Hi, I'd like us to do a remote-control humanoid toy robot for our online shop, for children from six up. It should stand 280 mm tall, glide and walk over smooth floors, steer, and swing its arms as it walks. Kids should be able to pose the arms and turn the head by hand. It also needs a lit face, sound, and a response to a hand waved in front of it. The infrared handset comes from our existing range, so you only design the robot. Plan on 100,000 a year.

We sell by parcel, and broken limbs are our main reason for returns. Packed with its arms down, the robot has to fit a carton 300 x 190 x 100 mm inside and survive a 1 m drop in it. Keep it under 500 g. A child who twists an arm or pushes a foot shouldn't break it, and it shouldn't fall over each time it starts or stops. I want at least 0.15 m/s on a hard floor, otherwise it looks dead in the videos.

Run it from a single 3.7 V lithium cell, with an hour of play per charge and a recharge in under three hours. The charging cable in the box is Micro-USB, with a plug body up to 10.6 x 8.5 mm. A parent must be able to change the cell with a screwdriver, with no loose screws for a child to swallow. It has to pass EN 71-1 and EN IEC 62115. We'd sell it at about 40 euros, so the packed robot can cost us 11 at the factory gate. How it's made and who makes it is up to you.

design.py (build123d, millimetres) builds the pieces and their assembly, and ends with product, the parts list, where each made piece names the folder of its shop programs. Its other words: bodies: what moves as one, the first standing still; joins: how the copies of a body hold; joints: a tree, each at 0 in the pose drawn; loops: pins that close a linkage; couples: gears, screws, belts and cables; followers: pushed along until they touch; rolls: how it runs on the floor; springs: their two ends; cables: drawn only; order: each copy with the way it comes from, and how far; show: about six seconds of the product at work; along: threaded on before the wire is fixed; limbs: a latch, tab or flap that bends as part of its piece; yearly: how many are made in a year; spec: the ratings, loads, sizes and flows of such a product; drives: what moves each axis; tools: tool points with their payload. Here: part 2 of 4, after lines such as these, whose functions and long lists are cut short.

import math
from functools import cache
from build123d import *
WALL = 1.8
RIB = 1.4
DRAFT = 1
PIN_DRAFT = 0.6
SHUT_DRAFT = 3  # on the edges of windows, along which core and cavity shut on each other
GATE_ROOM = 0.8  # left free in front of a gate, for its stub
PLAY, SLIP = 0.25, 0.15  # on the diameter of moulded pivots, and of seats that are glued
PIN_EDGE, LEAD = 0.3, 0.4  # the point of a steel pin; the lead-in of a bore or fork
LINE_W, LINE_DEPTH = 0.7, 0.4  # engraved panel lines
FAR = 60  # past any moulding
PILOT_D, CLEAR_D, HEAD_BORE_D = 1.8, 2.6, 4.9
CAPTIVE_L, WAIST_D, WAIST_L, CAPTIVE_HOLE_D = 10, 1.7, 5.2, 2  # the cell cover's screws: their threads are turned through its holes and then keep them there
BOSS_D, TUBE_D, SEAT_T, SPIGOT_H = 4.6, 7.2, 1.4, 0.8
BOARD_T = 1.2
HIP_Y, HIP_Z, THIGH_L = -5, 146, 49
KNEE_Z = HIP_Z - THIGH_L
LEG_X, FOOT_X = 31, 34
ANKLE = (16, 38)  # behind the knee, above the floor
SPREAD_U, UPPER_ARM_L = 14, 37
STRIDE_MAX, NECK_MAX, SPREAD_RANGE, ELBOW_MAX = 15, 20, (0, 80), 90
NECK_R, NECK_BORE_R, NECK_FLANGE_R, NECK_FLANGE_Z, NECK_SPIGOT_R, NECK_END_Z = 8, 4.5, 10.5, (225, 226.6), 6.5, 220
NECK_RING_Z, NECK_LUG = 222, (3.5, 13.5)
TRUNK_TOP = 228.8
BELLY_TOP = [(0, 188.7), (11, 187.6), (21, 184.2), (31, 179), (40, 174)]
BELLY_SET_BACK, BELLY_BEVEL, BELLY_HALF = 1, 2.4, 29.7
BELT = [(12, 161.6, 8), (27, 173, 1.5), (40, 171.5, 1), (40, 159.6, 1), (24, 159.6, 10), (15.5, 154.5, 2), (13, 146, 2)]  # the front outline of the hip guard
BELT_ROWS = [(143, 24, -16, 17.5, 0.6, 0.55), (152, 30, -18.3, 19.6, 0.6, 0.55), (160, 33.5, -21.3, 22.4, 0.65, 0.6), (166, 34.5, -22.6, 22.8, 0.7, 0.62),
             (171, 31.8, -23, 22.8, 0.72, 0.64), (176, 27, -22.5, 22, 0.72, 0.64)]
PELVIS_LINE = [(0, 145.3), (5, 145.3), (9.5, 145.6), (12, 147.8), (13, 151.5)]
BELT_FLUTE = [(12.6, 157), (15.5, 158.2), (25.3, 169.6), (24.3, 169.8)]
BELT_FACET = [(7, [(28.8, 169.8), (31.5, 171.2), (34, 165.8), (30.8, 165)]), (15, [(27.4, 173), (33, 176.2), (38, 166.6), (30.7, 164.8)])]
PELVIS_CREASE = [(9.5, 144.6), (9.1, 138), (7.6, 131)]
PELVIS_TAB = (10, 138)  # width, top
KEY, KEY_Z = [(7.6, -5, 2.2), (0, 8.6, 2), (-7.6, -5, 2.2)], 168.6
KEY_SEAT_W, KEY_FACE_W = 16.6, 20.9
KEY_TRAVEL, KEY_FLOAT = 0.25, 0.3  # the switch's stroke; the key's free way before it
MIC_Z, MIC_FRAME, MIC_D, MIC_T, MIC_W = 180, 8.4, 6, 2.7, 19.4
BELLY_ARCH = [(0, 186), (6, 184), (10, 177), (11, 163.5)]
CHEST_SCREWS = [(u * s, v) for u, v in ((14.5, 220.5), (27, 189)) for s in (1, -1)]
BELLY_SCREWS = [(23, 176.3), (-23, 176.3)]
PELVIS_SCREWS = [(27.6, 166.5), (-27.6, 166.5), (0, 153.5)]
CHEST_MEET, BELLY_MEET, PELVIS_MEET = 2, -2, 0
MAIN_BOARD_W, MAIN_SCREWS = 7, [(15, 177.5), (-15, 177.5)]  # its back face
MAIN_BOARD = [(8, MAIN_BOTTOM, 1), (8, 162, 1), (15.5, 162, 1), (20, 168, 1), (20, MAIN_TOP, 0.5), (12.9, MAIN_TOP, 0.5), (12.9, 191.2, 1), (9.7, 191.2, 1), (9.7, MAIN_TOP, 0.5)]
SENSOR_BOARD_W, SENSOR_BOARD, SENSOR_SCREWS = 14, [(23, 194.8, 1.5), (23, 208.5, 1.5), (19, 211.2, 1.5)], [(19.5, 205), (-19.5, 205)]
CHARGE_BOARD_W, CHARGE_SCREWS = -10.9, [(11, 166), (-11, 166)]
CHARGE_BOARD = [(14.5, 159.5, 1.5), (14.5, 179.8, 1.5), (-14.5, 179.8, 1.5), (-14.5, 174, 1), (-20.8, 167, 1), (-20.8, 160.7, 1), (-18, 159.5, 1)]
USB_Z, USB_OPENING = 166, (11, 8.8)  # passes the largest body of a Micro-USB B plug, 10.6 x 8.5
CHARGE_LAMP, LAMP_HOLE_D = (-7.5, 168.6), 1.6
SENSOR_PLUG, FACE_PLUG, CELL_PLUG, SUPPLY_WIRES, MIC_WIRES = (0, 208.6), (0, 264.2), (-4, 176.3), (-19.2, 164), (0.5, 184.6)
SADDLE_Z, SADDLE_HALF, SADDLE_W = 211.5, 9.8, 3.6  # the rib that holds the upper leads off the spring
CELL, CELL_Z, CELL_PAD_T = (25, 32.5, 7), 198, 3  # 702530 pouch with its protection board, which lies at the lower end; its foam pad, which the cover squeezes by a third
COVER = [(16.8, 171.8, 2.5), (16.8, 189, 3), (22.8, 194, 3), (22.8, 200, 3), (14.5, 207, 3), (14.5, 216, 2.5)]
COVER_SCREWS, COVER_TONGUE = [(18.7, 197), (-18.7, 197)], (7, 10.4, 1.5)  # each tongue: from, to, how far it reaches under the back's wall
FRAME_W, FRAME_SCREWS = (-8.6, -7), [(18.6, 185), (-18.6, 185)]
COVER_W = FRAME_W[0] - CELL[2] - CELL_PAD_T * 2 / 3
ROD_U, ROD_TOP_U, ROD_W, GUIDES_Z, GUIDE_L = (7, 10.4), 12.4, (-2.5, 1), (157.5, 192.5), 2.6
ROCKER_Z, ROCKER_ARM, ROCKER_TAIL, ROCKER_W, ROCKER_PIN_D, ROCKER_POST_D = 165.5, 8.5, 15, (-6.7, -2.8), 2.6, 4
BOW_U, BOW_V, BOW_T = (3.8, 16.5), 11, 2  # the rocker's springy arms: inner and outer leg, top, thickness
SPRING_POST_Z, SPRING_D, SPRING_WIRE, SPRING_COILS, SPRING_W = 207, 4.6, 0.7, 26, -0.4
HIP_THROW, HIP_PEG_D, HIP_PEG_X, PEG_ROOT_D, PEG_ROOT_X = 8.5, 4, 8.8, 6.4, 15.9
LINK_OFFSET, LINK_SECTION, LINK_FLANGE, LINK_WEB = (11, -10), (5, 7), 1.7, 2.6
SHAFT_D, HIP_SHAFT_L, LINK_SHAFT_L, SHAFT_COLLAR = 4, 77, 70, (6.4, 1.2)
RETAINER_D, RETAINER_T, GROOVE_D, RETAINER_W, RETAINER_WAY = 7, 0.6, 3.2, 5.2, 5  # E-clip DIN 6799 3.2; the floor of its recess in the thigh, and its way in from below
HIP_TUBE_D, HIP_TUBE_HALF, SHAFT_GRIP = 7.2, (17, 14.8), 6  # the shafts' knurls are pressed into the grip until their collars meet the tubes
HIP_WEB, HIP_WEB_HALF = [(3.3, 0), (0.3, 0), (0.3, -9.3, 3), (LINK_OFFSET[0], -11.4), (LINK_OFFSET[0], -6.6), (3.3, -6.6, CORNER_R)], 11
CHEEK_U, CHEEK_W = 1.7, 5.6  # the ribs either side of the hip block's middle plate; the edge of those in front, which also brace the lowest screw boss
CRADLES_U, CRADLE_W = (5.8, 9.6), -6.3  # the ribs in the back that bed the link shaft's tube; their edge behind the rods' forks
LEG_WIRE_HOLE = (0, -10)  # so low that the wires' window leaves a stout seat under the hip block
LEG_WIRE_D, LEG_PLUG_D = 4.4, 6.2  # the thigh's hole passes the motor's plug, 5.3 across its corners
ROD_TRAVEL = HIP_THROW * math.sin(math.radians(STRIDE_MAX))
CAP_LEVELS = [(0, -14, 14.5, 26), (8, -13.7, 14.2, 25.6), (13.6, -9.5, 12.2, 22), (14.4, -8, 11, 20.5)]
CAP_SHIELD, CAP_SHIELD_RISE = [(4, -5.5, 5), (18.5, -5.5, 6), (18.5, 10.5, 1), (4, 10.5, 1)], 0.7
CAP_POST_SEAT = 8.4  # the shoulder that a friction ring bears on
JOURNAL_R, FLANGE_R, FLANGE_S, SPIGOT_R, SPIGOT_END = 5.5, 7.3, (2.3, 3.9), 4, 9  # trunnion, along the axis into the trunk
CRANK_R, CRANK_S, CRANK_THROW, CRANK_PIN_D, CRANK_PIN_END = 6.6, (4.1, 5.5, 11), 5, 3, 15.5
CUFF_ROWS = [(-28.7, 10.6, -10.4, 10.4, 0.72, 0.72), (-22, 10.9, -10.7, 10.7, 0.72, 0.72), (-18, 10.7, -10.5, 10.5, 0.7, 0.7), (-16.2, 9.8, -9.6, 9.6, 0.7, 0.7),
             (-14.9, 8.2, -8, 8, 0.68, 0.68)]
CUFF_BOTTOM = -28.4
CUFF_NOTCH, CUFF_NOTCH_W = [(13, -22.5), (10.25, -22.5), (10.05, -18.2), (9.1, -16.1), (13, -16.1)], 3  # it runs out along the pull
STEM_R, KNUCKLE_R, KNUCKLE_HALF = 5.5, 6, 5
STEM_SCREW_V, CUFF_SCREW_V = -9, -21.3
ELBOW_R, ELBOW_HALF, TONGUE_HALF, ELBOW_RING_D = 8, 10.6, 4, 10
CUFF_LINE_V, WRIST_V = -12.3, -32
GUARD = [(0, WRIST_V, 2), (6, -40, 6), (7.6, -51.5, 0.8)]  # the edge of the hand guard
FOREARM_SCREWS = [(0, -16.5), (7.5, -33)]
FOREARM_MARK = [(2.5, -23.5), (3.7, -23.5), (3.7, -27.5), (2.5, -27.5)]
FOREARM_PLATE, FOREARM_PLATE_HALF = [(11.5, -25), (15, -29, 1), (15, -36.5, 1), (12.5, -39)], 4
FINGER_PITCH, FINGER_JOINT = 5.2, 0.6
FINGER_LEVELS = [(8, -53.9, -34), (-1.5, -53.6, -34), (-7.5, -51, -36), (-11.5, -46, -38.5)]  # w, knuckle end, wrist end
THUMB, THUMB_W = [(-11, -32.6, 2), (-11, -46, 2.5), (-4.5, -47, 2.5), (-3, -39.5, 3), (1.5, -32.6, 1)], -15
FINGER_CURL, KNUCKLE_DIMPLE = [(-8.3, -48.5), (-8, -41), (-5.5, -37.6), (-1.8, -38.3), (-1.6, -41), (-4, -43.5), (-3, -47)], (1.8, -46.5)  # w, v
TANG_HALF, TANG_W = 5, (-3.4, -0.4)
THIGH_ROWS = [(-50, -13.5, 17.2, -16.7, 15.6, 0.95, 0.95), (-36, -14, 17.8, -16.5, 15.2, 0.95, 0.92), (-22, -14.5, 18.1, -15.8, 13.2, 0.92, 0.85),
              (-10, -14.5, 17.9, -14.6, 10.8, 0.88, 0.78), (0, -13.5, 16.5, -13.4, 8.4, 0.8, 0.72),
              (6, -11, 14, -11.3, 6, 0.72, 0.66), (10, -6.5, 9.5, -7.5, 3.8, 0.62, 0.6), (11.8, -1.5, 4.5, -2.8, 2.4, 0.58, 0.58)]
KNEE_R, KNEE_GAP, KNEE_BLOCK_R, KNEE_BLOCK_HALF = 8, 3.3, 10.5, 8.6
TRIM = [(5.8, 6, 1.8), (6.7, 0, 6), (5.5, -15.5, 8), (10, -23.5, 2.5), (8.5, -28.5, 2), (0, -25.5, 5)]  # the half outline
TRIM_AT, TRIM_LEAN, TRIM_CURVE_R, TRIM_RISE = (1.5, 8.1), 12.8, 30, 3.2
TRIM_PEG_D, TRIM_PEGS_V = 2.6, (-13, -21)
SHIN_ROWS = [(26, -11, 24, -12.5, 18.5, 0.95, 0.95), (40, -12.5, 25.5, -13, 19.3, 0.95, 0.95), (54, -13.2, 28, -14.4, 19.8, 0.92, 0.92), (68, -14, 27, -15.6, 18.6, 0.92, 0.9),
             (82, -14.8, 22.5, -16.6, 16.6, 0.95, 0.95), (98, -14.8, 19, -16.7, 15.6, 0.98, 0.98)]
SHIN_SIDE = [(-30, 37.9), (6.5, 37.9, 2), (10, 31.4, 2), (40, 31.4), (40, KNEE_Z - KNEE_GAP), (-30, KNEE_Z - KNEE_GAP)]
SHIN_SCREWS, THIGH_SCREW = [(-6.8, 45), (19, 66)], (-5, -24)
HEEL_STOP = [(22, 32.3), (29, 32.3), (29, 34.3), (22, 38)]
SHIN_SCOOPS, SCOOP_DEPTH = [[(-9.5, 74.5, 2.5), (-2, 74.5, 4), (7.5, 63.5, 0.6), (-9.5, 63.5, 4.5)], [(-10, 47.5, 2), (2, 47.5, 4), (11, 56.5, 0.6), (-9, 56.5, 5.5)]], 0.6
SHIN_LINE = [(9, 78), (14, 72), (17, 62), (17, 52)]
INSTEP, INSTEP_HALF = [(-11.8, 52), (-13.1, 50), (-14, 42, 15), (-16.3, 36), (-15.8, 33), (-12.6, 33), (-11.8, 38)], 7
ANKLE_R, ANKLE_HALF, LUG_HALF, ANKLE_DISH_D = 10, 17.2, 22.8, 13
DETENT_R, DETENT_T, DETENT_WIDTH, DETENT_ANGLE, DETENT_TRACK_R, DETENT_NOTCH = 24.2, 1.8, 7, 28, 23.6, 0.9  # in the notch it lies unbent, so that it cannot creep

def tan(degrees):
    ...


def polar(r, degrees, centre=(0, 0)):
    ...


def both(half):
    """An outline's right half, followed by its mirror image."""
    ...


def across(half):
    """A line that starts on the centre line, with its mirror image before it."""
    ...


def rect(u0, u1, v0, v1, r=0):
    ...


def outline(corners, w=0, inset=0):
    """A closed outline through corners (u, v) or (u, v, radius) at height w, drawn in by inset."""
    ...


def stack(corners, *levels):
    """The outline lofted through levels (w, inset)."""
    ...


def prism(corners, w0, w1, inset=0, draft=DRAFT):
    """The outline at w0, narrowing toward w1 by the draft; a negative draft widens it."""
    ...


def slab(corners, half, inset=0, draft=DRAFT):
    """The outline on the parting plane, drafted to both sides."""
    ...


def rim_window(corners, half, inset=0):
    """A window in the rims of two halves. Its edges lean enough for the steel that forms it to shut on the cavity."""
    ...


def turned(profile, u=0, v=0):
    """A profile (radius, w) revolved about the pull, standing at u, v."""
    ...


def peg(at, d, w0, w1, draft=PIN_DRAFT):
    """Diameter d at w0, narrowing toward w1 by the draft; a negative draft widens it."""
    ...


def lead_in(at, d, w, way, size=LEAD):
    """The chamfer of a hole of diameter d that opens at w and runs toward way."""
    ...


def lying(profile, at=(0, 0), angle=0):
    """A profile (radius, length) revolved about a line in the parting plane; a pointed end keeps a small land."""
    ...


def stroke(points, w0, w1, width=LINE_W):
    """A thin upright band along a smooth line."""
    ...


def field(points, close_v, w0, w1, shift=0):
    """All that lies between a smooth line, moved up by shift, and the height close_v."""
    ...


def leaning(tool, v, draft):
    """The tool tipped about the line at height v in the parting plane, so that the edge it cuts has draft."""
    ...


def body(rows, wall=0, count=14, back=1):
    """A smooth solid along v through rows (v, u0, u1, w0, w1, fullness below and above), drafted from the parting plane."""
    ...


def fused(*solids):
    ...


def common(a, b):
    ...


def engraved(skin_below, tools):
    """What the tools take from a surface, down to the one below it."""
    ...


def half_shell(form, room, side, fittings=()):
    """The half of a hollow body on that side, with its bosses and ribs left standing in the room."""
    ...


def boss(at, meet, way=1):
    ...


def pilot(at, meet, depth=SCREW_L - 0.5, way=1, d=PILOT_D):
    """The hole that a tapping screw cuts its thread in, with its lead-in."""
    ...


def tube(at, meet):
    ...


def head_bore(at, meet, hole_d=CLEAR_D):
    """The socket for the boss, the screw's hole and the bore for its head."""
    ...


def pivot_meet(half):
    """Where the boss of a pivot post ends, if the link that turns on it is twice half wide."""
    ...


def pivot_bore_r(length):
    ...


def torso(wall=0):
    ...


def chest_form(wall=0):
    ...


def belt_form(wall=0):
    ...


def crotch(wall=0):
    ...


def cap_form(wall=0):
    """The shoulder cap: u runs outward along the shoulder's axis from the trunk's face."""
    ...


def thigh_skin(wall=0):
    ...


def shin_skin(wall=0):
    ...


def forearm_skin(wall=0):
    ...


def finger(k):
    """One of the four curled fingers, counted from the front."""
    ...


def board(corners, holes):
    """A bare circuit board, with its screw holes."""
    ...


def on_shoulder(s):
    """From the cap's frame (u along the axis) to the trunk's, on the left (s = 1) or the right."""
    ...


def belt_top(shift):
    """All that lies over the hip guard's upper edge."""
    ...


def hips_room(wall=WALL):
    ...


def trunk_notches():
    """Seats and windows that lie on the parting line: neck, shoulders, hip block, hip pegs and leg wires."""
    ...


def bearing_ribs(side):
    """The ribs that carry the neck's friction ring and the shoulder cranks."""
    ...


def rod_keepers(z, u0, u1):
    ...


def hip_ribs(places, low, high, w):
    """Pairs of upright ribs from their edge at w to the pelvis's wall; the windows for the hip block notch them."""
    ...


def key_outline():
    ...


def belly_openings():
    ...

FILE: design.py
def make_belly_panel():
    with BuildPart() as belly:
        key_seat = prism(key_outline(), KEY_SEAT_W + KEY_FLOAT, 26, -1.6, -DRAFT)
        mic_seat = peg((0, MIC_Z), MIC_D + 2.6, MIC_W - MIC_T + 0.3, 26, -DRAFT)
        mic_pad = prism(rect(-5.6, 5.6, MIC_Z - 5.6, MIC_Z + 5.6, 2), MIC_W - 0.2, 26, 0, -DRAFT)
        fittings = [key_seat, mic_seat, mic_pad, *[boss(at, BELLY_MEET) for at in BELLY_SCREWS], *[boss(at, MAIN_BOARD_W + BOARD_T) for at in MAIN_SCREWS]]
        add(half_shell(torso(BELLY_SET_BACK), torso(BELLY_SET_BACK + WALL), 1, fittings))
        add(leaning(field(across(BELLY_TOP), 120, -FAR, FAR, -0.1), BELLY_TOP[-1][1], -PIN_DRAFT), mode=Mode.INTERSECT)
        add(leaning(belt_top(0.1), BELT[1][1], PIN_DRAFT), mode=Mode.INTERSECT)
        add(slab(rect(-BELLY_HALF, BELLY_HALF, 150, 200), 30), mode=Mode.INTERSECT)
        add([*belly_openings(), peg((0, MIC_Z), MIC_D + SLIP, 12, MIC_W, 0)], mode=Mode.SUBTRACT)
        add([*[pilot(at, BELLY_MEET, 7.2) for at in BELLY_SCREWS], *[pilot(at, MAIN_BOARD_W + BOARD_T, 6) for at in MAIN_SCREWS]], mode=Mode.SUBTRACT)
        add(engraved(torso(BELLY_SET_BACK + LINE_DEPTH), [stroke(across(BELLY_ARCH), 10, 30)]), mode=Mode.SUBTRACT)
    return belly.part


SWITCH_BODY, SWITCH_H = (6, 3.5), 5  # tactile switch 6 x 6 x 5
SWITCH_W = MAIN_BOARD_W + BOARD_T


def key_hollow(wall=RIB):
    return prism(key_outline(), KEY_SEAT_W - 3, KEY_FACE_W - wall - 0.2, wall)


def make_power_key():
    with BuildPart() as key:
        add(stack(key_outline(), (KEY_SEAT_W, 0), (KEY_FACE_W - 0.5, 0.08), (KEY_FACE_W, 0.5)))
        add(prism(key_outline(), KEY_SEAT_W - 1, KEY_SEAT_W, -0.9))
        add(key_hollow().cut(peg((0, KEY_Z), 2.4, SWITCH_W + SWITCH_H, KEY_FACE_W, -PIN_DRAFT)), mode=Mode.SUBTRACT)
        add(peg((0, KEY_Z), 2.4, SWITCH_W + SWITCH_H, KEY_SEAT_W, -PIN_DRAFT))
        with BuildSketch(Plane.XY.offset(KEY_FACE_W)):  # the power sign, felt by the finger
            with Locations((0, KEY_Z - 0.8)):
                Circle(2.6)
                Circle(2, mode=Mode.SUBTRACT)
                Rectangle(2, 4, align=(Align.CENTER, Align.MIN), mode=Mode.SUBTRACT)
                Rectangle(0.6, 3.6, align=(Align.CENTER, Align.MIN))
        extrude(amount=-0.25, mode=Mode.SUBTRACT)
    return key.part


def make_pelvis_front():
    with BuildPart() as pelvis:
        fittings = [*rod_keepers(GUIDES_Z[0], ROD_U[0] + 1.4, ROD_U[1] + 1), *[boss(at, PELVIS_MEET) for at in PELVIS_SCREWS]]
        fittings += hip_ribs([CHEEK_U], HIP_Z + LEG_WIRE_HOLE[1], PELVIS_SCREWS[-1][1], CHEEK_W)
        width, top = PELVIS_TAB
        tab = common(crotch(-0.7), prism(rect(-width / 2, width / 2, 129.5, top, 1), 5, 30, 0, 0))
        add(half_shell(fused(belt_form(), crotch(), tab), hips_room(), 1, fittings))
        add([*trunk_notches()[1], *[pilot(at, PELVIS_MEET, 10) for at in PELVIS_SCREWS]], mode=Mode.SUBTRACT)
        creases = [stroke([(s * u, v) for u, v in PELVIS_CREASE], 6, 30) for s in (1, -1)]
        add(engraved(crotch(LINE_DEPTH), [stroke(across(PELVIS_LINE), 12, 30), *creases]), mode=Mode.SUBTRACT)
        flutes = [prism([(s * u, v) for u, v in BELT_FLUTE], 8, 30, 0, -DRAFT) for s in (1, -1)]
        facets = [Solid.make_loft([outline([(s * u, v) for u, v in corners], w) for w, corners in BELT_FACET], ruled=True) for s in (1, -1)]
        add(engraved(body(BELT_ROWS, 1.5 * LINE_DEPTH, 10), [*flutes, *facets]), mode=Mode.SUBTRACT)
    return pelvis.part


def charge_openings():
    """For the plug, and for the lamp that shows the charge."""
    width, height = USB_OPENING
    return [prism(rect(-width / 2, width / 2, USB_Z - height / 2, USB_Z + height / 2, 1), -15, -26, 0.1, -SHUT_DRAFT), peg(CHARGE_LAMP, LAMP_HOLE_D, -17.5, -26, -SHUT_DRAFT)]


COVER_MEET = COVER_W - SPIGOT_H


def cover_pocket(more=0):
    return prism(both(COVER), COVER_W + more, -30, -0.15 - more, -DRAFT)


def tongue_slots():
    """The slots under the back's wall that the cover's tongues hook into; they are open to the inside, for the core."""
    (u0, u1, reach), edge = COVER_TONGUE, COVER[0][1]
    return [prism(rect(s * (u0 - 0.2), s * (u1 + 0.2), edge - reach - 0.3, edge + RIB + 0.3), COVER_W - RIB - 0.15, COVER_W + 2.5, 0, -DRAFT) for s in (1, -1)]


def cell_bay():
    """The walls round the cell, and the way through them to the cell and, under it, to its socket on the charge board."""
    half, low, high = CELL[0] / 2 + 0.5, CELL_Z - CELL[1] / 2 - 0.45, CELL_Z + CELL[1] / 2 + 0.45
    walls = prism(rect(-half - RIB, half + RIB, low - 1.2, high + RIB), FRAME_W[0], -30, 0, -PIN_DRAFT)
    return walls, prism(both([(11.5, COVER[0][1] + RIB, 1), (11.5, low), (half, low), (half, high)]), COVER_W - 0.5, FRAME_W[0] + 0.5, 0, -PIN_DRAFT)


def back_posts():
    return [*[(at, CHEST_MEET) for at in CHEST_SCREWS], *[(at, BELLY_MEET) for at in BELLY_SCREWS], *[(at, PELVIS_MEET) for at in PELVIS_SCREWS]]


def make_trunk_rear():
    with BuildPart() as trunk:
        walls, bay = cell_bay()
        seats = [prism(rect(s * 6, s * 11, GUIDES_Z[0] - RIB / 2, GUIDES_Z[0] + RIB / 2), FRAME_W[0], -30, 0, -PIN_DRAFT) for s in (1, -1)]  # under the linkage frame
        cheeks, cradles = hip_ribs([CHEEK_U], 129, HIP_Z + LINK_OFFSET[1] + 5, -3), hip_ribs(CRADLES_U, 129, PELVIS_SCREWS[-1][1], CRADLE_W)
        half, reach = NECK_LUG
        stop_u = reach * math.sin(math.radians(NECK_MAX)) + half * math.cos(math.radians(NECK_MAX))
        stops = [prism(rect(s * stop_u, s * (stop_u + RIB), NECK_RING_Z, TRUNK_TOP), -NECK_FLANGE_R + 0.8, -30, 0, -PIN_DRAFT) for s in (1, -1)]
        webs = [prism(rect(s * 24, s * 28, PELVIS_SCREWS[0][1] + 2, BELLY_SCREWS[0][1] - 2.8), BELLY_MEET, -30, 0, -PIN_DRAFT) for s in (1, -1)]
        webs += [prism(rect(s * CELL[0] / 2, s * (CELL[0] / 2 + RIB), COVER[-1][1] - 0.6, CHEST_SCREWS[0][1] - 2.8), FRAME_W[0] - 0.5, -30, 0, -PIN_DRAFT) for s in (1, -1)]
        fittings = [*bearing_ribs(-1), walls, cover_pocket(RIB), *seats, *cheeks, *cradles, *stops, *webs, *[tube(*post) for post in back_posts()]]
        fittings += [*[boss(at, FRAME_W[0], -1) for at in (*FRAME_SCREWS, *COVER_SCREWS)], *[boss(at, CHARGE_BOARD_W - BOARD_T, -1) for at in CHARGE_SCREWS]]
        add(half_shell(fused(chest_form(), belt_form(), crotch()), hips_room(), -1, fittings))
        add([*trunk_notches()["neck"], *trunk_notches()[-1], *charge_openings(), *[head_bore(*post) for post in back_posts()]], mode=Mode.SUBTRACT)
        add([cover_pocket(), bay, *tongue_slots()], mode=Mode.SUBTRACT)
        (u, v), floor = SUPPLY_WIRES, CHARGE_BOARD_W - BOARD_T - 1.8
        add(prism(rect(u - 2, u + 4, v - 2, v + 4, 0.5), floor, FRAME_W[0], 0, -DRAFT), mode=Mode.SUBTRACT)  # for the solder joints of the supply lead
        add([peg(at, BOSS_D, COVER_MEET, COVER_W + 0.5, -PIN_DRAFT) for at in COVER_SCREWS])
        thread = COVER_MEET - SEAT_T + WAIST_L  # the screw's thread runs free down to here
        add([peg(at, CLEAR_D, COVER_MEET - 0.1, thread).fuse(pilot(at, thread, CAPTIVE_L - WAIST_L + 0.5)) for at in COVER_SCREWS], mode=Mode.SUBTRACT)
        add([*[pilot(at, FRAME_W[0], 7.2, -1) for at in FRAME_SCREWS], *[pilot(at, CHARGE_BOARD_W - BOARD_T, 5.4, -1) for at in CHARGE_SCREWS]], mode=Mode.SUBTRACT)
    return trunk.part


def cover_room(wall=WALL):
    return common(torso(wall), prism(both(COVER), COVER_W + 1, -30, wall - WALL + RIB))


def make_cell_cover():
    """It hooks in below and swings flush into the back; two ribs press the cell's pad."""
    with BuildPart() as cover:
        add(common(torso(), prism(both(COVER), COVER_W, -30)))
        ribs = [prism(rect(u - RIB / 2, u + RIB / 2, CELL_Z - 9, CELL_Z + 9), COVER_W, -30, 0, -PIN_DRAFT) for u in (-6, 6)]
        add(cover_room().cut(*ribs, *[tube(at, COVER_MEET) for at in COVER_SCREWS]), mode=Mode.SUBTRACT)
        add([head_bore(at, COVER_MEET, CAPTIVE_HOLE_D) for at in COVER_SCREWS], mode=Mode.SUBTRACT)
        (u0, u1, reach), edge = COVER_TONGUE, COVER[0][1]
        add([prism(rect(s * u0, s * u1, edge - reach, edge + 1, 0.5), COVER_W, COVER_W - RIB) for s in (1, -1)])
    return cover.part


def make_main_board():
    return board(both(MAIN_BOARD), MAIN_SCREWS)


def make_sensor_board():
    return board(both(SENSOR_BOARD), SENSOR_SCREWS)


def make_charge_board():
    return board(CHARGE_BOARD, CHARGE_SCREWS)


# ---- The linkage in the trunk: each hip lifts a rod; the rocker makes one rod fall as the other rises; each rod rocks a shoulder crank
def hook_pin(at, w0, away):
    """A pin for the spring's hook, with a lip that is stripped from the mould. The hook lies right on a shoulder, which is set off away from the coils."""
    r, seat, top = ROCKER_PIN_D / 2, SPRING_W - SPRING_WIRE / 2 - 0.1, SPRING_W + 2
    pin = turned([(0, seat - 0.5), (r, seat - 0.5), (r - 0.02, top - 1.1), (r + 0.2, top - 0.7), (r - 0.1, top), (0, top)], *at)
    return pin.fuse(peg((at[0], at[1] + away * 0.55), ROCKER_PIN_D + 1.2, seat, w0, -PIN_DRAFT))


def make_linkage_frame():
    back, face = FRAME_W
    low, high = GUIDES_Z
    plate = both([(4.5, 158.2), (4.5, low - 1.5), (12.2, low - 1.5), (12.2, 178), (21.6, 182, 2), (21.6, 188, 2), (15.4, 195, 2), (SADDLE_HALF + 0.5, 201, 3), (SADDLE_HALF + 0.5, SADDLE_Z + 1.5, 1)])
    with BuildPart() as frame:
        add(prism(plate, back, face))
        for s in (1, -1):
            for z, edge, post in ((low, ROD_U[1], 1.6), (high, ROD_TOP_U, 2.4)):
                guide = prism(rect(s * (ROD_U[0] - 1.7), s * (edge + post), z - GUIDE_L / 2, z + GUIDE_L / 2), ROD_W[1], face, 0, -PIN_DRAFT)
                add(guide.cut(prism(rect(s * (ROD_U[0] - 0.15), s * (edge + 0.15), z - 3, z + 3), ROD_W[0] - 0.1, 5, 0, -PIN_DRAFT)))
        add(peg((0, ROCKER_Z), ROCKER_POST_D + 2.4, ROCKER_W[0] - 0.1, face, -DRAFT))
        add(peg((0, ROCKER_Z), ROCKER_POST_D, ROCKER_W[0] - 0.1, MAIN_BOARD_W - 0.3))  # it also props the main board behind the switch
        add(hook_pin((0, SPRING_POST_Z), face, 1))
        add(prism(rect(-RIB / 2, RIB / 2, FRAME_SCREWS[0][1], SADDLE_Z), SPRING_W - SPRING_D / 2 - 0.6, face, 0, -PIN_DRAFT))  # takes the spring's pull
        add(prism(rect(-SADDLE_HALF, SADDLE_HALF, SADDLE_Z - 0.6, SADDLE_Z + 0.6), SADDLE_W, face, 0, -PIN_DRAFT))
        add(prism(rect(-ROD_TOP_U - 3.1, -ROD_TOP_U - 2, 183, 187), SADDLE_W, face, 0, -PIN_DRAFT))  # fences the supply lead off the rod
        add(peg((0, ROCKER_Z), PILOT_D, back, ROCKER_W[1], DRAFT), mode=Mode.SUBTRACT)
        with BuildSketch(Plane.XY.offset(back)):
            with Locations(*FRAME_SCREWS):
                Circle(CLEAR_D / 2)
        extrude(amount=face - back, mode=Mode.SUBTRACT)
    return frame.part


def make_rocker():
    """Each pin stands on a bow of 6 N/mm. Legs that are forced the same way bend the bows by the rods' travel, with 13 N and 40 MPa, and then meet the stride's stops."""
    (back, face), (inner, outer), half, r = ROCKER_W, BOW_U, BOW_T / 2, ROCKER_PIN_D / 2
    bow = [(inner + half, BOW_V - half, 1.5), (outer - half, BOW_V - half, 1.5), (outer - half, half, 1.5), (ROCKER_ARM, half), (ROCKER_ARM, -half), (outer + half, -half, 3.5),
           (outer + half, BOW_V + half, 3.5), (inner - half, BOW_V + half, 3.5)]
    with BuildPart() as rocker:
        add(prism(both([(2.6, -3.8, 2), (inner + half, -0.5, 3), *bow, (inner - half, 4, 0.5), (1.6, 4, 0.5), (1.6, ROCKER_TAIL - 0.5)]), back, face, 0, PIN_DRAFT))
        for s in (1, -1):
            add(turned([(0, back), (r + 0.5, back), (r + 0.45, face), (r, face), (r - 0.04, ROD_W[1] - LEAD), (r - LEAD, ROD_W[1]), (0, ROD_W[1])], s * ROCKER_ARM))
        add(hook_pin((0, ROCKER_TAIL), back, -1))
        add([peg((0, 0), ROCKER_POST_D + PLAY, back, face, 0), lead_in((0, 0), ROCKER_POST_D + PLAY, back, 1, 0.3)], mode=Mode.SUBTRACT)
    return rocker.part


def make_left_arm_rod():
    (u0, u1), (back, face) = ROD_U, ROD_W
    jaw, lug, gap = 1.6, GUIDE_L / 2 + ROD_TRAVEL + 0.05, HIP_PEG_D / 2 + PLAY / 2
    foot_u = HIP_PEG_X - 0.4
    hip_fork = [(foot_u - 2.4, HIP_Z - gap - jaw), (12.3, HIP_Z - gap - jaw), (12.3, HIP_Z - gap), (foot_u, HIP_Z - gap), (foot_u, HIP_Z + gap), (12.3, HIP_Z + gap),
                (12.3, HIP_Z + gap + jaw), (foot_u - 2.4, HIP_Z + gap + jaw)]
    root, tip, gap = -CRANK_PIN_END - 0.9, -CRANK_S[2] - 1.1, CRANK_PIN_D / 2 + 0.1
    fork = [(root - 2.2, -gap - jaw), (tip, -gap - jaw), (tip, -gap), (root, -gap), (root, gap), (tip, gap), (tip, gap + jaw), (root - 2.2, gap + jaw)]
    neck = [(root + 2.4, -gap - 0.8), (root - 1, -gap - 0.8), (root - 1, gap + 0.8)]
    mouth = [(root, -gap), (tip + 1, -gap), (tip + 1, gap), (root, gap)]
    shoulder_fork, neck, shoulder_mouth = ([tuple((on_shoulder(1) * Pos(*p)).position)[:2] for p in corners] for corners in (fork, neck, mouth))
    hip_mouth = rect(foot_u, 13.3, hip_fork[3][1], hip_fork[4][1])
    high = GUIDES_Z[1]
    spine = [(u0, HIP_Z + 3), (u1, HIP_Z + 3), (u1, ROCKER_Z + 2), (ROD_TOP_U, ROCKER_Z + 14), (ROD_TOP_U, high + lug + jaw + 1), *neck, (u0, high + 10)]
    with BuildPart() as rod:
        add(prism(spine, back, face, 0, PIN_DRAFT))
        add([prism(rect(u1, ROD_TOP_U + 1.6, high + s * lug, high + s * (lug + jaw)), back, face, 0, PIN_DRAFT) for s in (1, -1)])  # the stops, either side of the upper guide
        add(prism(rect(ROCKER_ARM - 4.1, ROCKER_ARM + 3.8, ROCKER_Z - 3, ROCKER_Z + 3, 1.5), back, face, 0, PIN_DRAFT))
        add([prism(hip_fork, back, face, 0, PIN_DRAFT), prism(hip_fork, back, -5.8, 0, PIN_DRAFT), prism(shoulder_fork, back, CRANK_THROW + 2, 0, PIN_DRAFT)])
        add([stack(corners, (w - LEAD - 0.2, 0.1), (w + 0.05, -LEAD - 0.05)) for corners, w in ((hip_mouth, face), (shoulder_mouth, CRANK_THROW + 2))], mode=Mode.SUBTRACT)
        slot = ROCKER_PIN_D / 2 + 0.1
        add(prism(rect(ROCKER_ARM - slot - 1.1, ROCKER_ARM + slot + 0.8, ROCKER_Z - slot, ROCKER_Z + slot, 1), back, face, 0, -PIN_DRAFT), mode=Mode.SUBTRACT)
    return rod.part


def make_right_arm_rod():
    return mirror(make_left_arm_rod(), Plane.YZ)


def make_shoulder_crank():
    """A cup that grips the cap's spigot through an O-ring: the slip clutch. w runs along the axis into the trunk."""
    mouth, flange, end = CRANK_S
    ring, bore = SPIGOT_R + 1.25, SPIGOT_R + PLAY / 2
    with BuildPart() as crank:
        with BuildSketch(Plane.XZ):
            Polygon((ring + 0.3, mouth), (FLANGE_R, mouth), (FLANGE_R, flange), (CRANK_R, flange), (CRANK_R - 0.07, end), (0, end), (0, SPIGOT_END + GATE_ROOM),
                    (bore, SPIGOT_END + GATE_ROOM), (bore, mouth + 2.4), (ring, mouth + 2.4), (ring, mouth + 0.3), align=None)
        revolve(axis=Axis.Z)
        add(peg((CRANK_THROW, 0), CRANK_PIN_D, end, CRANK_PIN_END))
    return crank.part


def make_hip_block():
    places, r, grip, collar = [(0, 0), LINK_OFFSET], HIP_TUBE_D / 2, (SHAFT_D - 0.04) / 2, SHAFT_COLLAR[1]
    with BuildPart() as block:
        add([turned([(0, -half), (r - 0.05, -half), (r + 0.13, 0), (r - 0.05, half - collar), (0, half - collar)], *at) for at, half in zip(places, HIP_TUBE_HALF)])
        with BuildSketch():
            SlotCenterPoint((LINK_OFFSET[0] / 2, LINK_OFFSET[1] / 2), LINK_OFFSET, HIP_TUBE_D + 1.6)
        extrude(amount=1.3, both=True, taper=DRAFT)
        add(slab(HIP_WEB, HIP_WEB_HALF, 0, PIN_DRAFT))
        bore = [(grip, SHAFT_GRIP / 2), (grip + 0.1, SHAFT_GRIP / 2 + 0.2), (grip + 0.1 + 17 * tan(PIN_DRAFT), 20), (0, 20)]
        add([turned([*[(a, -b) for a, b in bore[::-1]], *bore], *at) for at in places], mode=Mode.SUBTRACT)
        add([lead_in(at, SHAFT_D + 0.4, half - collar, -1, 0.3) for at, half in zip(places, HIP_TUBE_HALF)], mode=Mode.SUBTRACT)
    return block.part


def pin_profile(d, length, collar=None, collar_end=0):
    """The half section (radius, length) of a wire with pointed ends; a collar (diameter, thickness) that is upset on it ends at collar_end."""
    r = d / 2
    step = [(r, collar_end - collar[1]), (collar[0] / 2, collar_end - collar[1]), (collar[0] / 2, collar_end), (r, collar_end)] if collar else []
    return [(0, 0), (r - PIN_EDGE, 0), (r, PIN_EDGE), *step, (r, length - PIN_EDGE), (r - PIN_EDGE, length), (0, length)]


def wire_pin(profile, grooves=()):
    # The knurl that holds it is rolled on and not drawn
    with BuildPart() as pin:
        with BuildSketch(Plane.XZ):
            Polygon(*profile, align=None)
            for start, end in grooves:
                with Locations((GROOVE_D / 2, start)):
                    Rectangle(SHAFT_D, end - start, align=Align.MIN, mode=Mode.SUBTRACT)
        revolve(axis=Axis.Z)
    return pin.part


HIP_SHAFT, LINK_SHAFT = (pin_profile(SHAFT_D, length, SHAFT_COLLAR, length / 2 + half) for length, half in zip((HIP_SHAFT_L, LINK_SHAFT_L), HIP_TUBE_HALF))
RETAINER_X = LEG_X + RETAINER_W + 0.1
HIP_GROOVES = [sorted(HIP_SHAFT_L / 2 + s * x for x in (RETAINER_X - 0.02, RETAINER_X + RETAINER_T + 0.03)) for s in (1, -1)]


def make_hip_shaft():
    return wire_pin(HIP_SHAFT, HIP_GROOVES)


def make_link_shaft():
    return wire_pin(LINK_SHAFT)


# ---- Shoulder cap: it turns in the trunk on its own trunnion, and carries the spread hinge
CAP_PIVOT = (SPREAD_U, 0)
RING_GAP = 1.5  # a 2 mm O-ring, squeezed by a fifth once it has taken up the play


def cap_with_trunnion():
    s0, s1 = FLANGE_S
    trunnion = lying([(0, 1.5), (JOURNAL_R, 1.5), (JOURNAL_R, -s0), (FLANGE_R, -s0 - 0.05), (FLANGE_R, -s1 + 0.1), (SPIGOT_R, -s1), (SPIGOT_R, -SPIGOT_END + 0.5),
                      (SPIGOT_R - 0.4, -SPIGOT_END), (0, -SPIGOT_END - 0.08)])
    return cap_form().fuse(trunnion)


def cap_room(wall=WALL):
    return cap_form(wall).fuse(lying([(0, 3), (JOURNAL_R - wall, 3), (JOURNAL_R - wall, -1.5), (SPIGOT_R - wall, -3), (SPIGOT_R - wall, -SPIGOT_END + wall),
                                      (0, -SPIGOT_END + wall - 0.1)]))


def arm_slot():
    """The slot that the upper arm's stem swings in; its round ends are the stops."""
    low, high = (angle - 90 for angle in SPREAD_RANGE)
    ends = [lying([(0, 0), (STEM_R + 0.1, 5.5), (STEM_R + 0.1, 19), (0, 20)], CAP_PIVOT, angle) for angle in (low, high)]
    fan = [polar(7, low, CAP_PIVOT), polar(20, low, CAP_PIVOT), polar(26, (low + high) / 2, CAP_PIVOT), polar(20, high, CAP_PIVOT), polar(7, high, CAP_PIVOT)]
    return [*ends, rim_window(fan, STEM_R + 0.2)]


def make_left_cap_front():
    with BuildPart() as cap:
        meet, face = pivot_meet(KNUCKLE_HALF), CAP_LEVELS[-1][0]
        seat = peg(CAP_PIVOT, CAP_POST_SEAT, KNUCKLE_HALF + RING_GAP, 20, -DRAFT)
        add(half_shell(cap_with_trunnion(), cap_room(), 1, [boss(CAP_PIVOT, meet), seat]))
        add(stack(CAP_SHIELD, (face - 0.5, 0), (face + CAP_SHIELD_RISE, 1.2)))
        add([*[s.cut(peg(CAP_PIVOT, BOSS_D + 1.5, -9, 9, 0)) for s in arm_slot()], pilot(CAP_PIVOT, meet, 17.5)], mode=Mode.SUBTRACT)
    return cap.part


def make_left_cap_rear():
    with BuildPart() as cap:
        meet = pivot_meet(KNUCKLE_HALF)
        add(half_shell(cap_with_trunnion(), cap_room(), -1, [tube(CAP_PIVOT, meet)]))
        add([*arm_slot(), head_bore(CAP_PIVOT, meet)], mode=Mode.SUBTRACT)
    return cap.part


def make_right_cap_front():
    return mirror(make_left_cap_front(), Plane.YZ)


def make_right_cap_rear():
    return mirror(make_left_cap_rear(), Plane.YZ)


# ---- Upper arm: the same fore and aft, so both arms share it
ELBOW = (0, -UPPER_ARM_L)
STEM_MEET = -1.4
UPPER_ARM_POSTS = [((0, STEM_SCREW_V), STEM_MEET), ((0, CUFF_SCREW_V), 0), (ELBOW, pivot_meet(TONGUE_HALF))]


def elbow_lug():
    return [(-5.5, CUFF_BOTTOM + 3, 1.6), (-ELBOW_R, ELBOW[1] + 2, 12), (-ELBOW_R, ELBOW[1] - ELBOW_R, ELBOW_R - 0.1), (ELBOW_R, ELBOW[1] - ELBOW_R, ELBOW_R - 0.1),
            (ELBOW_R, ELBOW[1] + 2, 12), (5.5, CUFF_BOTTOM + 3, 1.6)]


def cuff(wall=0):
    return common(body(CUFF_ROWS, wall, 10), slab(rect(-20, 20, CUFF_BOTTOM, CUFF_ROWS[-1][0] - 0.25), 20, wall))


def upper_arm_form(side):
    knuckle = common(lying([(0, -8), (KNUCKLE_R, -8), (KNUCKLE_R, 8), (0, 8)]), slab(rect(-KNUCKLE_HALF, KNUCKLE_HALF, -10, 10), 10, 0, PIN_DRAFT))
    stem = lying([(0, 2), (KNUCKLE_HALF - 0.3, 3), (KNUCKLE_HALF - 0.3, 4.6), (STEM_R, 6), (STEM_R, 17), (0, 17)], angle=-90)
    lug = stack(elbow_lug(), (side * (TONGUE_HALF + 0.2), 0), (side * (ELBOW_HALF - 1.2), 0.1), (side * ELBOW_HALF, 1.3))
    notches = [prism([(s * u, v) for u, v in CUFF_NOTCH], side * CUFF_NOTCH_W, side * ELBOW_HALF, 0, -DRAFT) for s in (1, -1)]
    return fused(cuff().cut(under_lug(side), *notches), stem, knuckle, lug)


def upper_arm_room(side, wall=WALL):
    pocket = peg(ELBOW, 2 * (ELBOW_R - wall), side * 2, side * (ELBOW_HALF - wall), DRAFT)
    return fused(cuff(wall), lying([(0, 8.5), (STEM_R - wall, 9), (STEM_R - wall, 20), (0, 20)], angle=-90)), pocket


def under_lug(side):
    """The room between the lugs, in which the forearm's tongue turns."""
    return prism(rect(-ELBOW_R - 0.5, ELBOW_R + 0.5, ELBOW[1] - ELBOW_R - 1, CUFF_BOTTOM + 0.2), 0, side * (TONGUE_HALF + 0.2), -0.3, SHUT_DRAFT)


def spread_bore():
    r = pivot_bore_r(2 * KNUCKLE_HALF)
    return lying([(0, -7), (r, -6), (r, 6), (0, 7)])

def elbow_ring(side):
    r, top = ELBOW_RING_D / 2, side * (ELBOW_HALF + 1)
    return turned([(r, top), (r + LINE_W, top), (r + LINE_W - 0.1, side * (ELBOW_HALF - LINE_DEPTH)), (r + 0.1, side * (ELBOW_HALF - LINE_DEPTH))], *ELBOW)


def make_upper_arm_outer():
    with BuildPart() as arm:
        room, pocket = upper_arm_room(1)
        stem_post, cuff_post, elbow_post = UPPER_ARM_POSTS
        add(half_shell(upper_arm_form(1), room, 1, [boss(*stem_post), boss(*cuff_post)]))
        add(pocket.cut(peg(ELBOW, CAP_POST_SEAT, TONGUE_HALF + RING_GAP, 20, -DRAFT)), mode=Mode.SUBTRACT)
        add(peg(ELBOW, BOSS_D, elbow_post[1], TONGUE_HALF + RING_GAP, -PIN_DRAFT))
        add([spread_bore(), elbow_ring(1), pilot(*stem_post, 5.4), pilot(*cuff_post), pilot(*elbow_post, 13)], mode=Mode.SUBTRACT)
    return arm.part


def make_upper_arm_inner():
    with BuildPart() as arm:
        room, pocket = upper_arm_room(-1)
        stem_post, cuff_post, elbow_post = UPPER_ARM_POSTS
        add(half_shell(upper_arm_form(-1), room, -1, [peg(stem_post[0], TUBE_D + 1, 0, -10, 0), tube(*cuff_post)]))
        add(pocket.cut(tube(*elbow_post)), mode=Mode.SUBTRACT)
        add(peg(ELBOW, TUBE_D, -TONGUE_HALF - 0.1, -TONGUE_HALF - 1, -PIN_DRAFT))
        add([spread_bore(), elbow_ring(-1), peg(stem_post[0], BOSS_D + 0.2, STEM_MEET, 1, -DRAFT), *[head_bore(*post) for post in UPPER_ARM_POSTS]], mode=Mode.SUBTRACT)
    return arm.part


# ---- Forearm: u outward, w forward, the elbow at the origin
TONGUE_TOP = UPPER_ARM_L + CUFF_BOTTOM - 0.15
FOREARM_MEET = 0


def sideways(corners, u0, u1):
    """An outline (w, v) drawn out across the forearm."""
    return Plane((0, 0, 0), x_dir=(0, 0, 1), z_dir=(-1, 0, 0)) * prism(corners, -u1, -u0, 0, 0)


def forearm_profile(top, wall=0):
    return slab([(-20, top), (-20, WRIST_V), *GUARD, (20, GUARD[-1][1]), (20, top)], 16, wall, PIN_DRAFT)


def elbow_clearances():
    """What the forearm gives up to the upper arm's lugs and cuff through its whole swing."""
    r = ELBOW_R + 0.3
    sweep = [(20, 20), (-r + 2, 20), (-r + 2, r + 1), (-r, 2, 12), (-r, -r, r - 0.1), (20, -r - 0.2)]
    sides = [Pos(s * TONGUE_HALF, 0) * Rot(0, -s * PIN_DRAFT, 0) * sideways(sweep, *sorted((0, s * 20))) for s in (1, -1)]
    reach = CUFF_ROWS[0][1] + 0.7
    front = sideways([(20, 20), (-3, 20), (-3, ELBOW_R + 0.15), (TONGUE_TOP, ELBOW_R - 0.1, ELBOW_R - 0.3), (TONGUE_TOP, -reach), (20, -reach - 0.2)], -20, 20)
    return sides, front


def forearm_form():
    return common(forearm_skin(), forearm_profile(TONGUE_TOP)).fuse(slab(FOREARM_PLATE, FOREARM_PLATE_HALF, 0, 3 * DRAFT))


def forearm_room(side, wall=WALL):
    top, depth = (CUFF_ROWS[0][1] + 0.8, ELBOW_R - 0.4) if side > 0 else (ELBOW_R + 0.5, ELBOW_HALF - 0.3)
    core = slab(rect(-TONGUE_HALF + wall, TONGUE_HALF - wall, -16, 4 if side > 0 else TONGUE_TOP - wall, 0.5), depth - wall)
    return common(forearm_skin(wall), forearm_profile(-top, wall)).fuse(core)


def forearm_notches():
    r = pivot_bore_r(2 * TONGUE_HALF)
    tang = rim_window(rect(TANG_W[0] - 0.15, TANG_W[1] + 0.15, WRIST_V - 2, WRIST_V + 3), TANG_HALF + 0.1, -0.2)
    return [lying([(0, -7), (r, -6), (r, 6), (0, 7)]), tang]


def forearm_lines(side):
    cuff_line = prism(rect(-20, 20, CUFF_LINE_V - 1 - LINE_W, CUFF_LINE_V - 1), 0, side * 20, 0, 0)
    return engraved(forearm_skin(LINE_DEPTH), [cuff_line, prism(FOREARM_MARK, side * 5, side * 20, 0, 0)])


def make_left_forearm_front():
    with BuildPart() as arm:
        add(half_shell(forearm_form(), forearm_room(1), 1, [boss(at, FOREARM_MEET) for at in FOREARM_SCREWS]))
        sides, front = elbow_clearances()
        add([*sides, front], mode=Mode.SUBTRACT)
        add([*forearm_notches(), *[pilot(at, FOREARM_MEET, 8) for at in FOREARM_SCREWS]], mode=Mode.SUBTRACT)
        add(forearm_lines(1), mode=Mode.SUBTRACT)
    return arm.part


def make_left_forearm_rear():
    with BuildPart() as arm:
        add(half_shell(forearm_form(), forearm_room(-1), -1, [tube(at, FOREARM_MEET) for at in FOREARM_SCREWS]))
        add(elbow_clearances()[0], mode=Mode.SUBTRACT)
        add([*forearm_notches(), *[head_bore(at, FOREARM_MEET) for at in FOREARM_SCREWS]], mode=Mode.SUBTRACT)
        add(forearm_lines(-1), mode=Mode.SUBTRACT)
    return arm.part


def make_right_forearm_front():
    return mirror(make_left_forearm_front(), Plane.YZ)


def make_right_forearm_rear():
    return mirror(make_left_forearm_rear(), Plane.YZ)


# ---- Fist: u backward, w outward; it is hollowed from the side that the hand guard covers
def over_fist(gap=0.25):
    edge = [(u - gap, v - gap) for u, v, r in GUARD]
    return sideways([(TANG_W[1], 0), (TANG_W[1], edge[0][1] - 0.1), *edge[1:], (edge[-1][0], -90), (40, -90), (40, 0)], -60, 60)


def fist_hollow(wall=WALL):
    half = 2 * FINGER_PITCH - wall
    palm = Solid.make_loft([outline(rect(-half + k * 0.3, half - k * 0.3, v0 + wall + 1.2, v1 - wall + 0.4, 1), w + wall * (k == 3) * 1.4)
                            for k, (w, v0, v1) in enumerate([(9, -54, -33), *FINGER_LEVELS[1:]])], ruled=True)
    return palm.fuse(prism(rect(-7.1, -4.7, -43.7, -38.3, 0.8), -5, THUMB_W + wall + 0.8, (wall - WALL) / 2, PIN_DRAFT))


FINGER_FACE = 2 * FINGER_PITCH - 0.4  # the floor of the lines on the first and the little finger


def finger_lines():
    across_hand = Plane((0, 0, 0), x_dir=(0, 0, 1), z_dir=(-1, 0, 0))
    return [across_hand * mark for s in (1, -1) for mark in (stroke(FINGER_CURL if s > 0 else FINGER_CURL[3:], s * FINGER_FACE, s * 15),
        peg(KNUCKLE_DIMPLE, 3, s * FINGER_FACE, s * 15, -5))]


def make_left_fist():
    with BuildPart() as fist:
        add([finger(k) for k in range(4)])
        add(stack(rect(-2 * FINGER_PITCH - 0.7, 2 * FINGER_PITCH + 0.7, -40, WRIST_V - 0.25, 2), (8, 0.02), (-6, 0.25), (-9, 2)))  # the heel of the hand
        add(stack(THUMB, (8, -0.25), (THUMB_W + 2.5, 0.1), (THUMB_W, 1.8)))
        add([over_fist(), fist_hollow()], mode=Mode.SUBTRACT)
        add(finger_lines(), mode=Mode.SUBTRACT)
        add(prism(rect(-TANG_HALF, TANG_HALF, WRIST_V - 1.5, WRIST_V + 4), TANG_W[1], TANG_W[0]))
        add(prism(rect(-TANG_HALF + 0.1, TANG_HALF - 0.1, WRIST_V + WALL + 0.25, WRIST_V + 3.9), TANG_W[0], TANG_W[0] - 2))  # hooks behind the wrist
    return fist.part


def make_right_fist():
    return mirror(make_left_fist(), Plane.XY)


# ---- Thigh: the hip at the origin
KNEE = (0, -THIGH_L)
KNEE_MEET = pivot_meet(KNEE_BLOCK_HALF)


def thigh_profile(wall=0):
    return slab(rect(-30, 30, KNEE[1] + KNEE_GAP, 30), 25, wall, PIN_DRAFT)


def cheek_w(side):
    return THIGH_ROWS[0][4] + 0.6 if side > 0 else THIGH_ROWS[0][3] - 0.6


def thigh_form(side):
    w0, w1 = side * (KNEE_BLOCK_HALF + 0.25), cheek_w(side)
    cheek = turned([(0, w0), (KNEE_R, w0), (KNEE_R - 0.1, w1 - side * 0.8), (KNEE_R - 0.9, w1), (0, w1)], *KNEE)
    return common(thigh_skin(), thigh_profile()).fuse(cheek)


def thigh_room(side, wall=WALL):
    return common(thigh_skin(wall), thigh_profile(wall)).fuse(peg(KNEE, 2 * (KNEE_R - wall), 0, cheek_w(side) - side * (wall + 0.4), DRAFT))


def thigh_notches():
    """Open below for the knee block, and behind hip and knee for the link."""
    half, bottom = LINK_SECTION[1] / 2 + 0.8, KNEE[1] + KNEE_GAP
    return [rim_window(rect(-KNEE_BLOCK_R - 0.9, 14, KNEE[1] - 10, bottom + 3), KNEE_BLOCK_HALF + 0.25), rim_window(rect(12, 22, bottom - 2, bottom + 9), half, -0.1),
            rim_window(rect(12, 22, -16, -1.5), half, -0.1)]


def trim_place():
    return Pos(TRIM_AT[0], 0, TRIM_AT[1]) * Rot(-TRIM_LEAN, 0, 0)


def under_trim(lift=0):
    """The round bed that the trim lies on."""
    return trim_place() * Pos(0, 0, lift - TRIM_CURVE_R) * lying([(0, -70), (TRIM_CURVE_R, -70), (TRIM_CURVE_R, 50), (0, 50)], angle=90)


def trim_blank(inset=0):
    return trim_place() * stack(both(TRIM), (-2.4, inset - 0.6), (TRIM_RISE - 1.2, inset + 0.5), (TRIM_RISE, inset + 1.7))


def retainer_recess(wall=0):
    """Under the trim: room for the hip shaft's clip, and to push it up into its groove."""
    r = RETAINER_D / 2 + 0.3
    return prism(rect(-r, r, -RETAINER_WAY - r, r, r - 0.2), RETAINER_W - wall, 20, -wall, -DRAFT)


def thigh_outer_openings():
    return [retainer_recess(), peg(KNEE, 3.8, KNEE_BLOCK_HALF + WALL, 20, -DRAFT)]


def knee_dish(side):
    w = cheek_w(side)
    return turned([(3.6, w + side), (5.8, w + side), (5.4, w - side * 0.5), (4, w - side * 0.5)], *KNEE)


def make_left_thigh_outer():
    with BuildPart() as thigh:
        knee_seat = peg(KNEE, TUBE_D, KNEE_BLOCK_HALF + 0.15, 20, -DRAFT)
        along_swing = Pos(*LINK_OFFSET) * Rot(0, 0, math.degrees(math.atan2(LINK_OFFSET[1], LINK_OFFSET[0])))
        keeper = along_swing * prism(rect(-0.9, 0.5, -5.5, 9), LINK_SECTION[1] / 2 + 1, 20, 0, -PIN_DRAFT)  # keeps the link's eye on its shaft
        fittings = [peg((0, 0), SHAFT_D + 3.2, 0, 20, -DRAFT), retainer_recess(1.5), boss(THIGH_SCREW, 0), knee_seat, keeper]
        add(half_shell(thigh_form(1), thigh_room(1), 1, fittings))
        add(thigh_notches(), mode=Mode.SUBTRACT)
        add([peg(KNEE, BOSS_D, KNEE_MEET, KNEE_BLOCK_HALF + 0.5, -PIN_DRAFT), peg(KNEE, TUBE_D - 0.4, KNEE_BLOCK_HALF + 0.15, KNEE_BLOCK_HALF + 1, 0)])
        add([*thigh_outer_openings(), peg((0, 0), SHAFT_D + 0.2, -1, 10, 0), pilot(THIGH_SCREW, 0, 9), pilot(KNEE, KNEE_MEET, 16), knee_dish(1)], mode=Mode.SUBTRACT)
        add(lead_in((0, 0), SHAFT_D + 0.2, 0, 1), mode=Mode.SUBTRACT)
        bed = [(TRIM_AT[0] + u, v * math.cos(math.radians(TRIM_LEAN)), r) for u, v, r in both(TRIM)]
        add([prism(bed, 4, 20, -0.7, -PIN_DRAFT).cut(under_trim()), *[peg((TRIM_AT[0], v), TRIM_PEG_D + SLIP, 5, 20, 0) for v in TRIM_PEGS_V]], mode=Mode.SUBTRACT)
    return thigh.part


def thigh_inner_openings():
    """The arc that the link's shaft swings in, whose ends stop the stride, and the hole for the motor wires."""
    r, middle = math.hypot(*LINK_OFFSET), math.degrees(math.atan2(LINK_OFFSET[1], LINK_OFFSET[0]))
    with BuildPart() as arc:
        with BuildSketch(Plane.XY.offset(1)) as slot:
            with BuildLine():
                CenterArc((0, 0), r, middle - STRIDE_MAX, 2 * STRIDE_MAX)
            SlotArc(slot.pending_edges[0], SHAFT_D + 0.65)
        extrude(amount=-18, taper=PIN_DRAFT)
    return [arc.part, peg(LEG_WIRE_HOLE, LEG_PLUG_D, -5, -25)]


def make_left_thigh_inner():
    with BuildPart() as thigh:
        stop_pad = peg(LINK_OFFSET, 15, -10.4, -20, -DRAFT)
        add(half_shell(thigh_form(-1), thigh_room(-1), -1, [peg((0, 0), SHAFT_D + 3.2, 0, -20, -DRAFT), stop_pad, tube(THIGH_SCREW, 0), tube(KNEE, KNEE_MEET)]))
        add(thigh_notches(), mode=Mode.SUBTRACT)
        add(peg(KNEE, TUBE_D, KNEE_MEET + SPIGOT_H, KNEE_MEET - 1, -PIN_DRAFT))
        hub_w, peg_w, root_w, crank = HIP_TUBE_HALF[0] + 0.2 - LEG_X, HIP_PEG_X - LEG_X, PEG_ROOT_X - LEG_X, (HIP_THROW, 0)
        add([peg((0, 0), SHAFT_D + 3.8, hub_w, -12.4, -DRAFT), peg(crank, HIP_PEG_D - 0.04, peg_w, root_w + 1, -PIN_DRAFT), peg(crank, PEG_ROOT_D, root_w, -9.6, -DRAFT)])
        add(peg(crank, PEG_ROOT_D - 3.8, root_w + 2.2, -5, -DRAFT), mode=Mode.SUBTRACT)
        add([*thigh_inner_openings(), peg((0, 0), SHAFT_D + 0.2, hub_w - 0.1, 1, -PIN_DRAFT), head_bore(THIGH_SCREW, 0), head_bore(KNEE, KNEE_MEET), knee_dish(-1)],
            mode=Mode.SUBTRACT)
        add(lead_in((0, 0), SHAFT_D + 0.2, hub_w, 1), mode=Mode.SUBTRACT)
    return thigh.part


def make_right_thigh_outer():
    return mirror(make_left_thigh_outer(), Plane.XY)


def make_right_thigh_inner():
    return mirror(make_left_thigh_inner(), Plane.XY)


def make_thigh_trim():
    with BuildPart() as trim:
        add(trim_blank().cut(under_trim()))
        for v in TRIM_PEGS_V:
            bed = TRIM_AT[1] - v * tan(TRIM_LEAN)
            add(peg((TRIM_AT[0], v), TRIM_PEG_D, bed + 1, bed - 2.8, 0))
    return trim.part


def make_leg_link():
    """The dark link behind the thigh, which keeps the shin upright: an I-section that buckles at 800 N, which is 65 N on the sole at the end of the stride."""
    depth, width = LINK_SECTION
    groove = rect(LINK_FLANGE - depth / 2, depth / 2 - LINK_FLANGE, 4.3 - THIGH_L, -3.9, 0.7)
    with BuildPart() as link:
        add(slab(rect(-depth / 2, depth / 2, -THIGH_L, 0), width / 2 - 0.1, 0, PIN_DRAFT))
        add([prism(groove, s * LINK_WEB / 2, s * width / 2, 0, -DRAFT) for s in (1, -1)], mode=Mode.SUBTRACT)
        for at, r in (((0, 0), SHAFT_D / 2 + 0.1), (KNEE, pivot_bore_r(width))):
            add(turned([(0, -width / 2), (r + 1.55, -width / 2), (r + 1.6, 0), (r + 1.55, width / 2), (0, width / 2)], *at))
            add([peg(at, 2 * r, -width, width, 0), *[lead_in(at, 2 * r, s * width / 2, -s, 0.6) for s in (1, -1)]], mode=Mode.SUBTRACT)
    return link.part


# ---- Shin: u from the knee, v from the floor
SHIN_KNEE = (0, KNEE_Z)
LINK_PIN, LINK_MEET = (LINK_OFFSET[0], KNEE_Z + LINK_OFFSET[1]), pivot_meet(LINK_SECTION[1] / 2)
FOOT_W = FOOT_X - LEG_X  # the foot's parting plane, seen from the shin's
ANKLE_MEET = -FOOT_W  # in the foot's frame
SHIN_POSTS = [*[(at, 0) for at in SHIN_SCREWS], (LINK_PIN, LINK_MEET)]


def knee_block(wall=0):
    r, z = KNEE_BLOCK_R, KNEE_Z
    return slab([(-r, z - 8), (-r, z + r, r - 0.2), (2, z + r, 2.2), (6.8, z - 8)], KNEE_BLOCK_HALF - wall, wall)


def shin_form(side, wall=0):
    scallop = peg(SHIN_KNEE, 2 * (KNEE_R + 0.35 + wall), side * (KNEE_BLOCK_HALF - 0.05 - wall), side * 25, -DRAFT)
    return common(shin_skin(wall), slab(SHIN_SIDE, 25, wall, PIN_DRAFT)).cut(scallop).fuse(knee_block(wall))


def shin_notches():
    """The link's way out at the top, and the wires' ways at knee and ankle."""
    return [rim_window(rect(6.3, 16, KNEE_Z - 7, KNEE_Z), LINK_SECTION[1] / 2 + 0.6), rim_window(rect(-6.5, -2, KNEE_Z + 6, KNEE_Z + 14), 2), rim_window(rect(7, 12, 28, 38.6), 2)]


def under_ankle(r, degrees, along=0):
    """The place at radius r from the ankle, so many degrees under the way forward, and further down the tangent by along."""
    return polar(along, 270 + degrees, polar(r, 180 + degrees, ANKLE))


def detent_vee(r):
    """The two flanks that nose and notch share, from radius r to their point and back."""
    point = DETENT_TRACK_R - DETENT_NOTCH
    return [under_ankle(r, DETENT_ANGLE, point - r), under_ankle(point, DETENT_ANGLE), under_ankle(r, DETENT_ANGLE, r - point)]


def detent_finger():
    angles, (above, point, below) = range(-2, DETENT_ANGLE - 4, 5), detent_vee(DETENT_R)
    back = [under_ankle(DETENT_R + DETENT_T, angle) for angle in (*angles, DETENT_ANGLE + 3.6)]
    return prism([*[under_ankle(DETENT_R, angle) for angle in angles[:-1]], above, (*point, 0.4), below, *back[::-1]], 0, -DETENT_WIDTH, 0, PIN_DRAFT)


def shin_blank(side, fittings):
    """One half of the shin with its instep, heel stop, knee bearing and ankle collar."""
    collar_w = FOOT_W + side * (ANKLE_HALF - 0.1)
    skin_w = SHIN_ROWS[1][4 if side > 0 else 3]
    form = shin_form(side).fuse(slab(INSTEP, INSTEP_HALF), slab(HEEL_STOP, 4), peg(ANKLE, 12.4, collar_w, skin_w - side * 6, -PIN_DRAFT))
    bore = 2 * pivot_bore_r(2 * KNEE_BLOCK_HALF if side > 0 else 3)
    ankle_bore = (BOSS_D if side > 0 else TUBE_D) + PLAY + 2 * (ANKLE_HALF + side * FOOT_W) * tan(PIN_DRAFT)
    bearings = [peg(SHIN_KNEE, bore + 3, side * 4, side * 12, -DRAFT), peg(ANKLE, ankle_bore + 3, skin_w - side * 5, side * 25, -DRAFT)]
    shin = half_shell(form, shin_form(side, WALL), side, [*fittings, *bearings])
    return shin.cut(*shin_notches(), peg(SHIN_KNEE, bore, side * 2, side * 12, 0), peg(ANKLE, ankle_bore, side * 4, side * 25, 0))


def make_left_shin_outer():
    with BuildPart() as shin:
        add(shin_blank(1, [*[boss(*post) for post in SHIN_POSTS], peg(LINK_PIN, TUBE_D - 0.4, LINK_SECTION[1] / 2 + 0.1, 20, -PIN_DRAFT)]))
        add([pilot(at, meet, 15 - meet * 0.6) for at, meet in SHIN_POSTS], mode=Mode.SUBTRACT)
        add(engraved(shin_skin(SCOOP_DEPTH), [prism(scoop, 6, 25, 0, -DRAFT) for scoop in SHIN_SCOOPS]), mode=Mode.SUBTRACT)
        add(engraved(shin_skin(LINE_DEPTH), [stroke(SHIN_LINE, 6, 25, 1.3 * LINE_W)]), mode=Mode.SUBTRACT)
    return shin.part


def make_left_shin_inner():
    with BuildPart() as shin:
        add(shin_blank(-1, [tube(*post) for post in SHIN_POSTS]))
        add(detent_finger())
        add([head_bore(*post) for post in SHIN_POSTS], mode=Mode.SUBTRACT)
    return shin.part


def make_right_shin_outer():
    return mirror(make_left_shin_outer(), Plane.XY)


def make_right_shin_inner():
    return mirror(make_left_shin_inner(), Plane.XY)
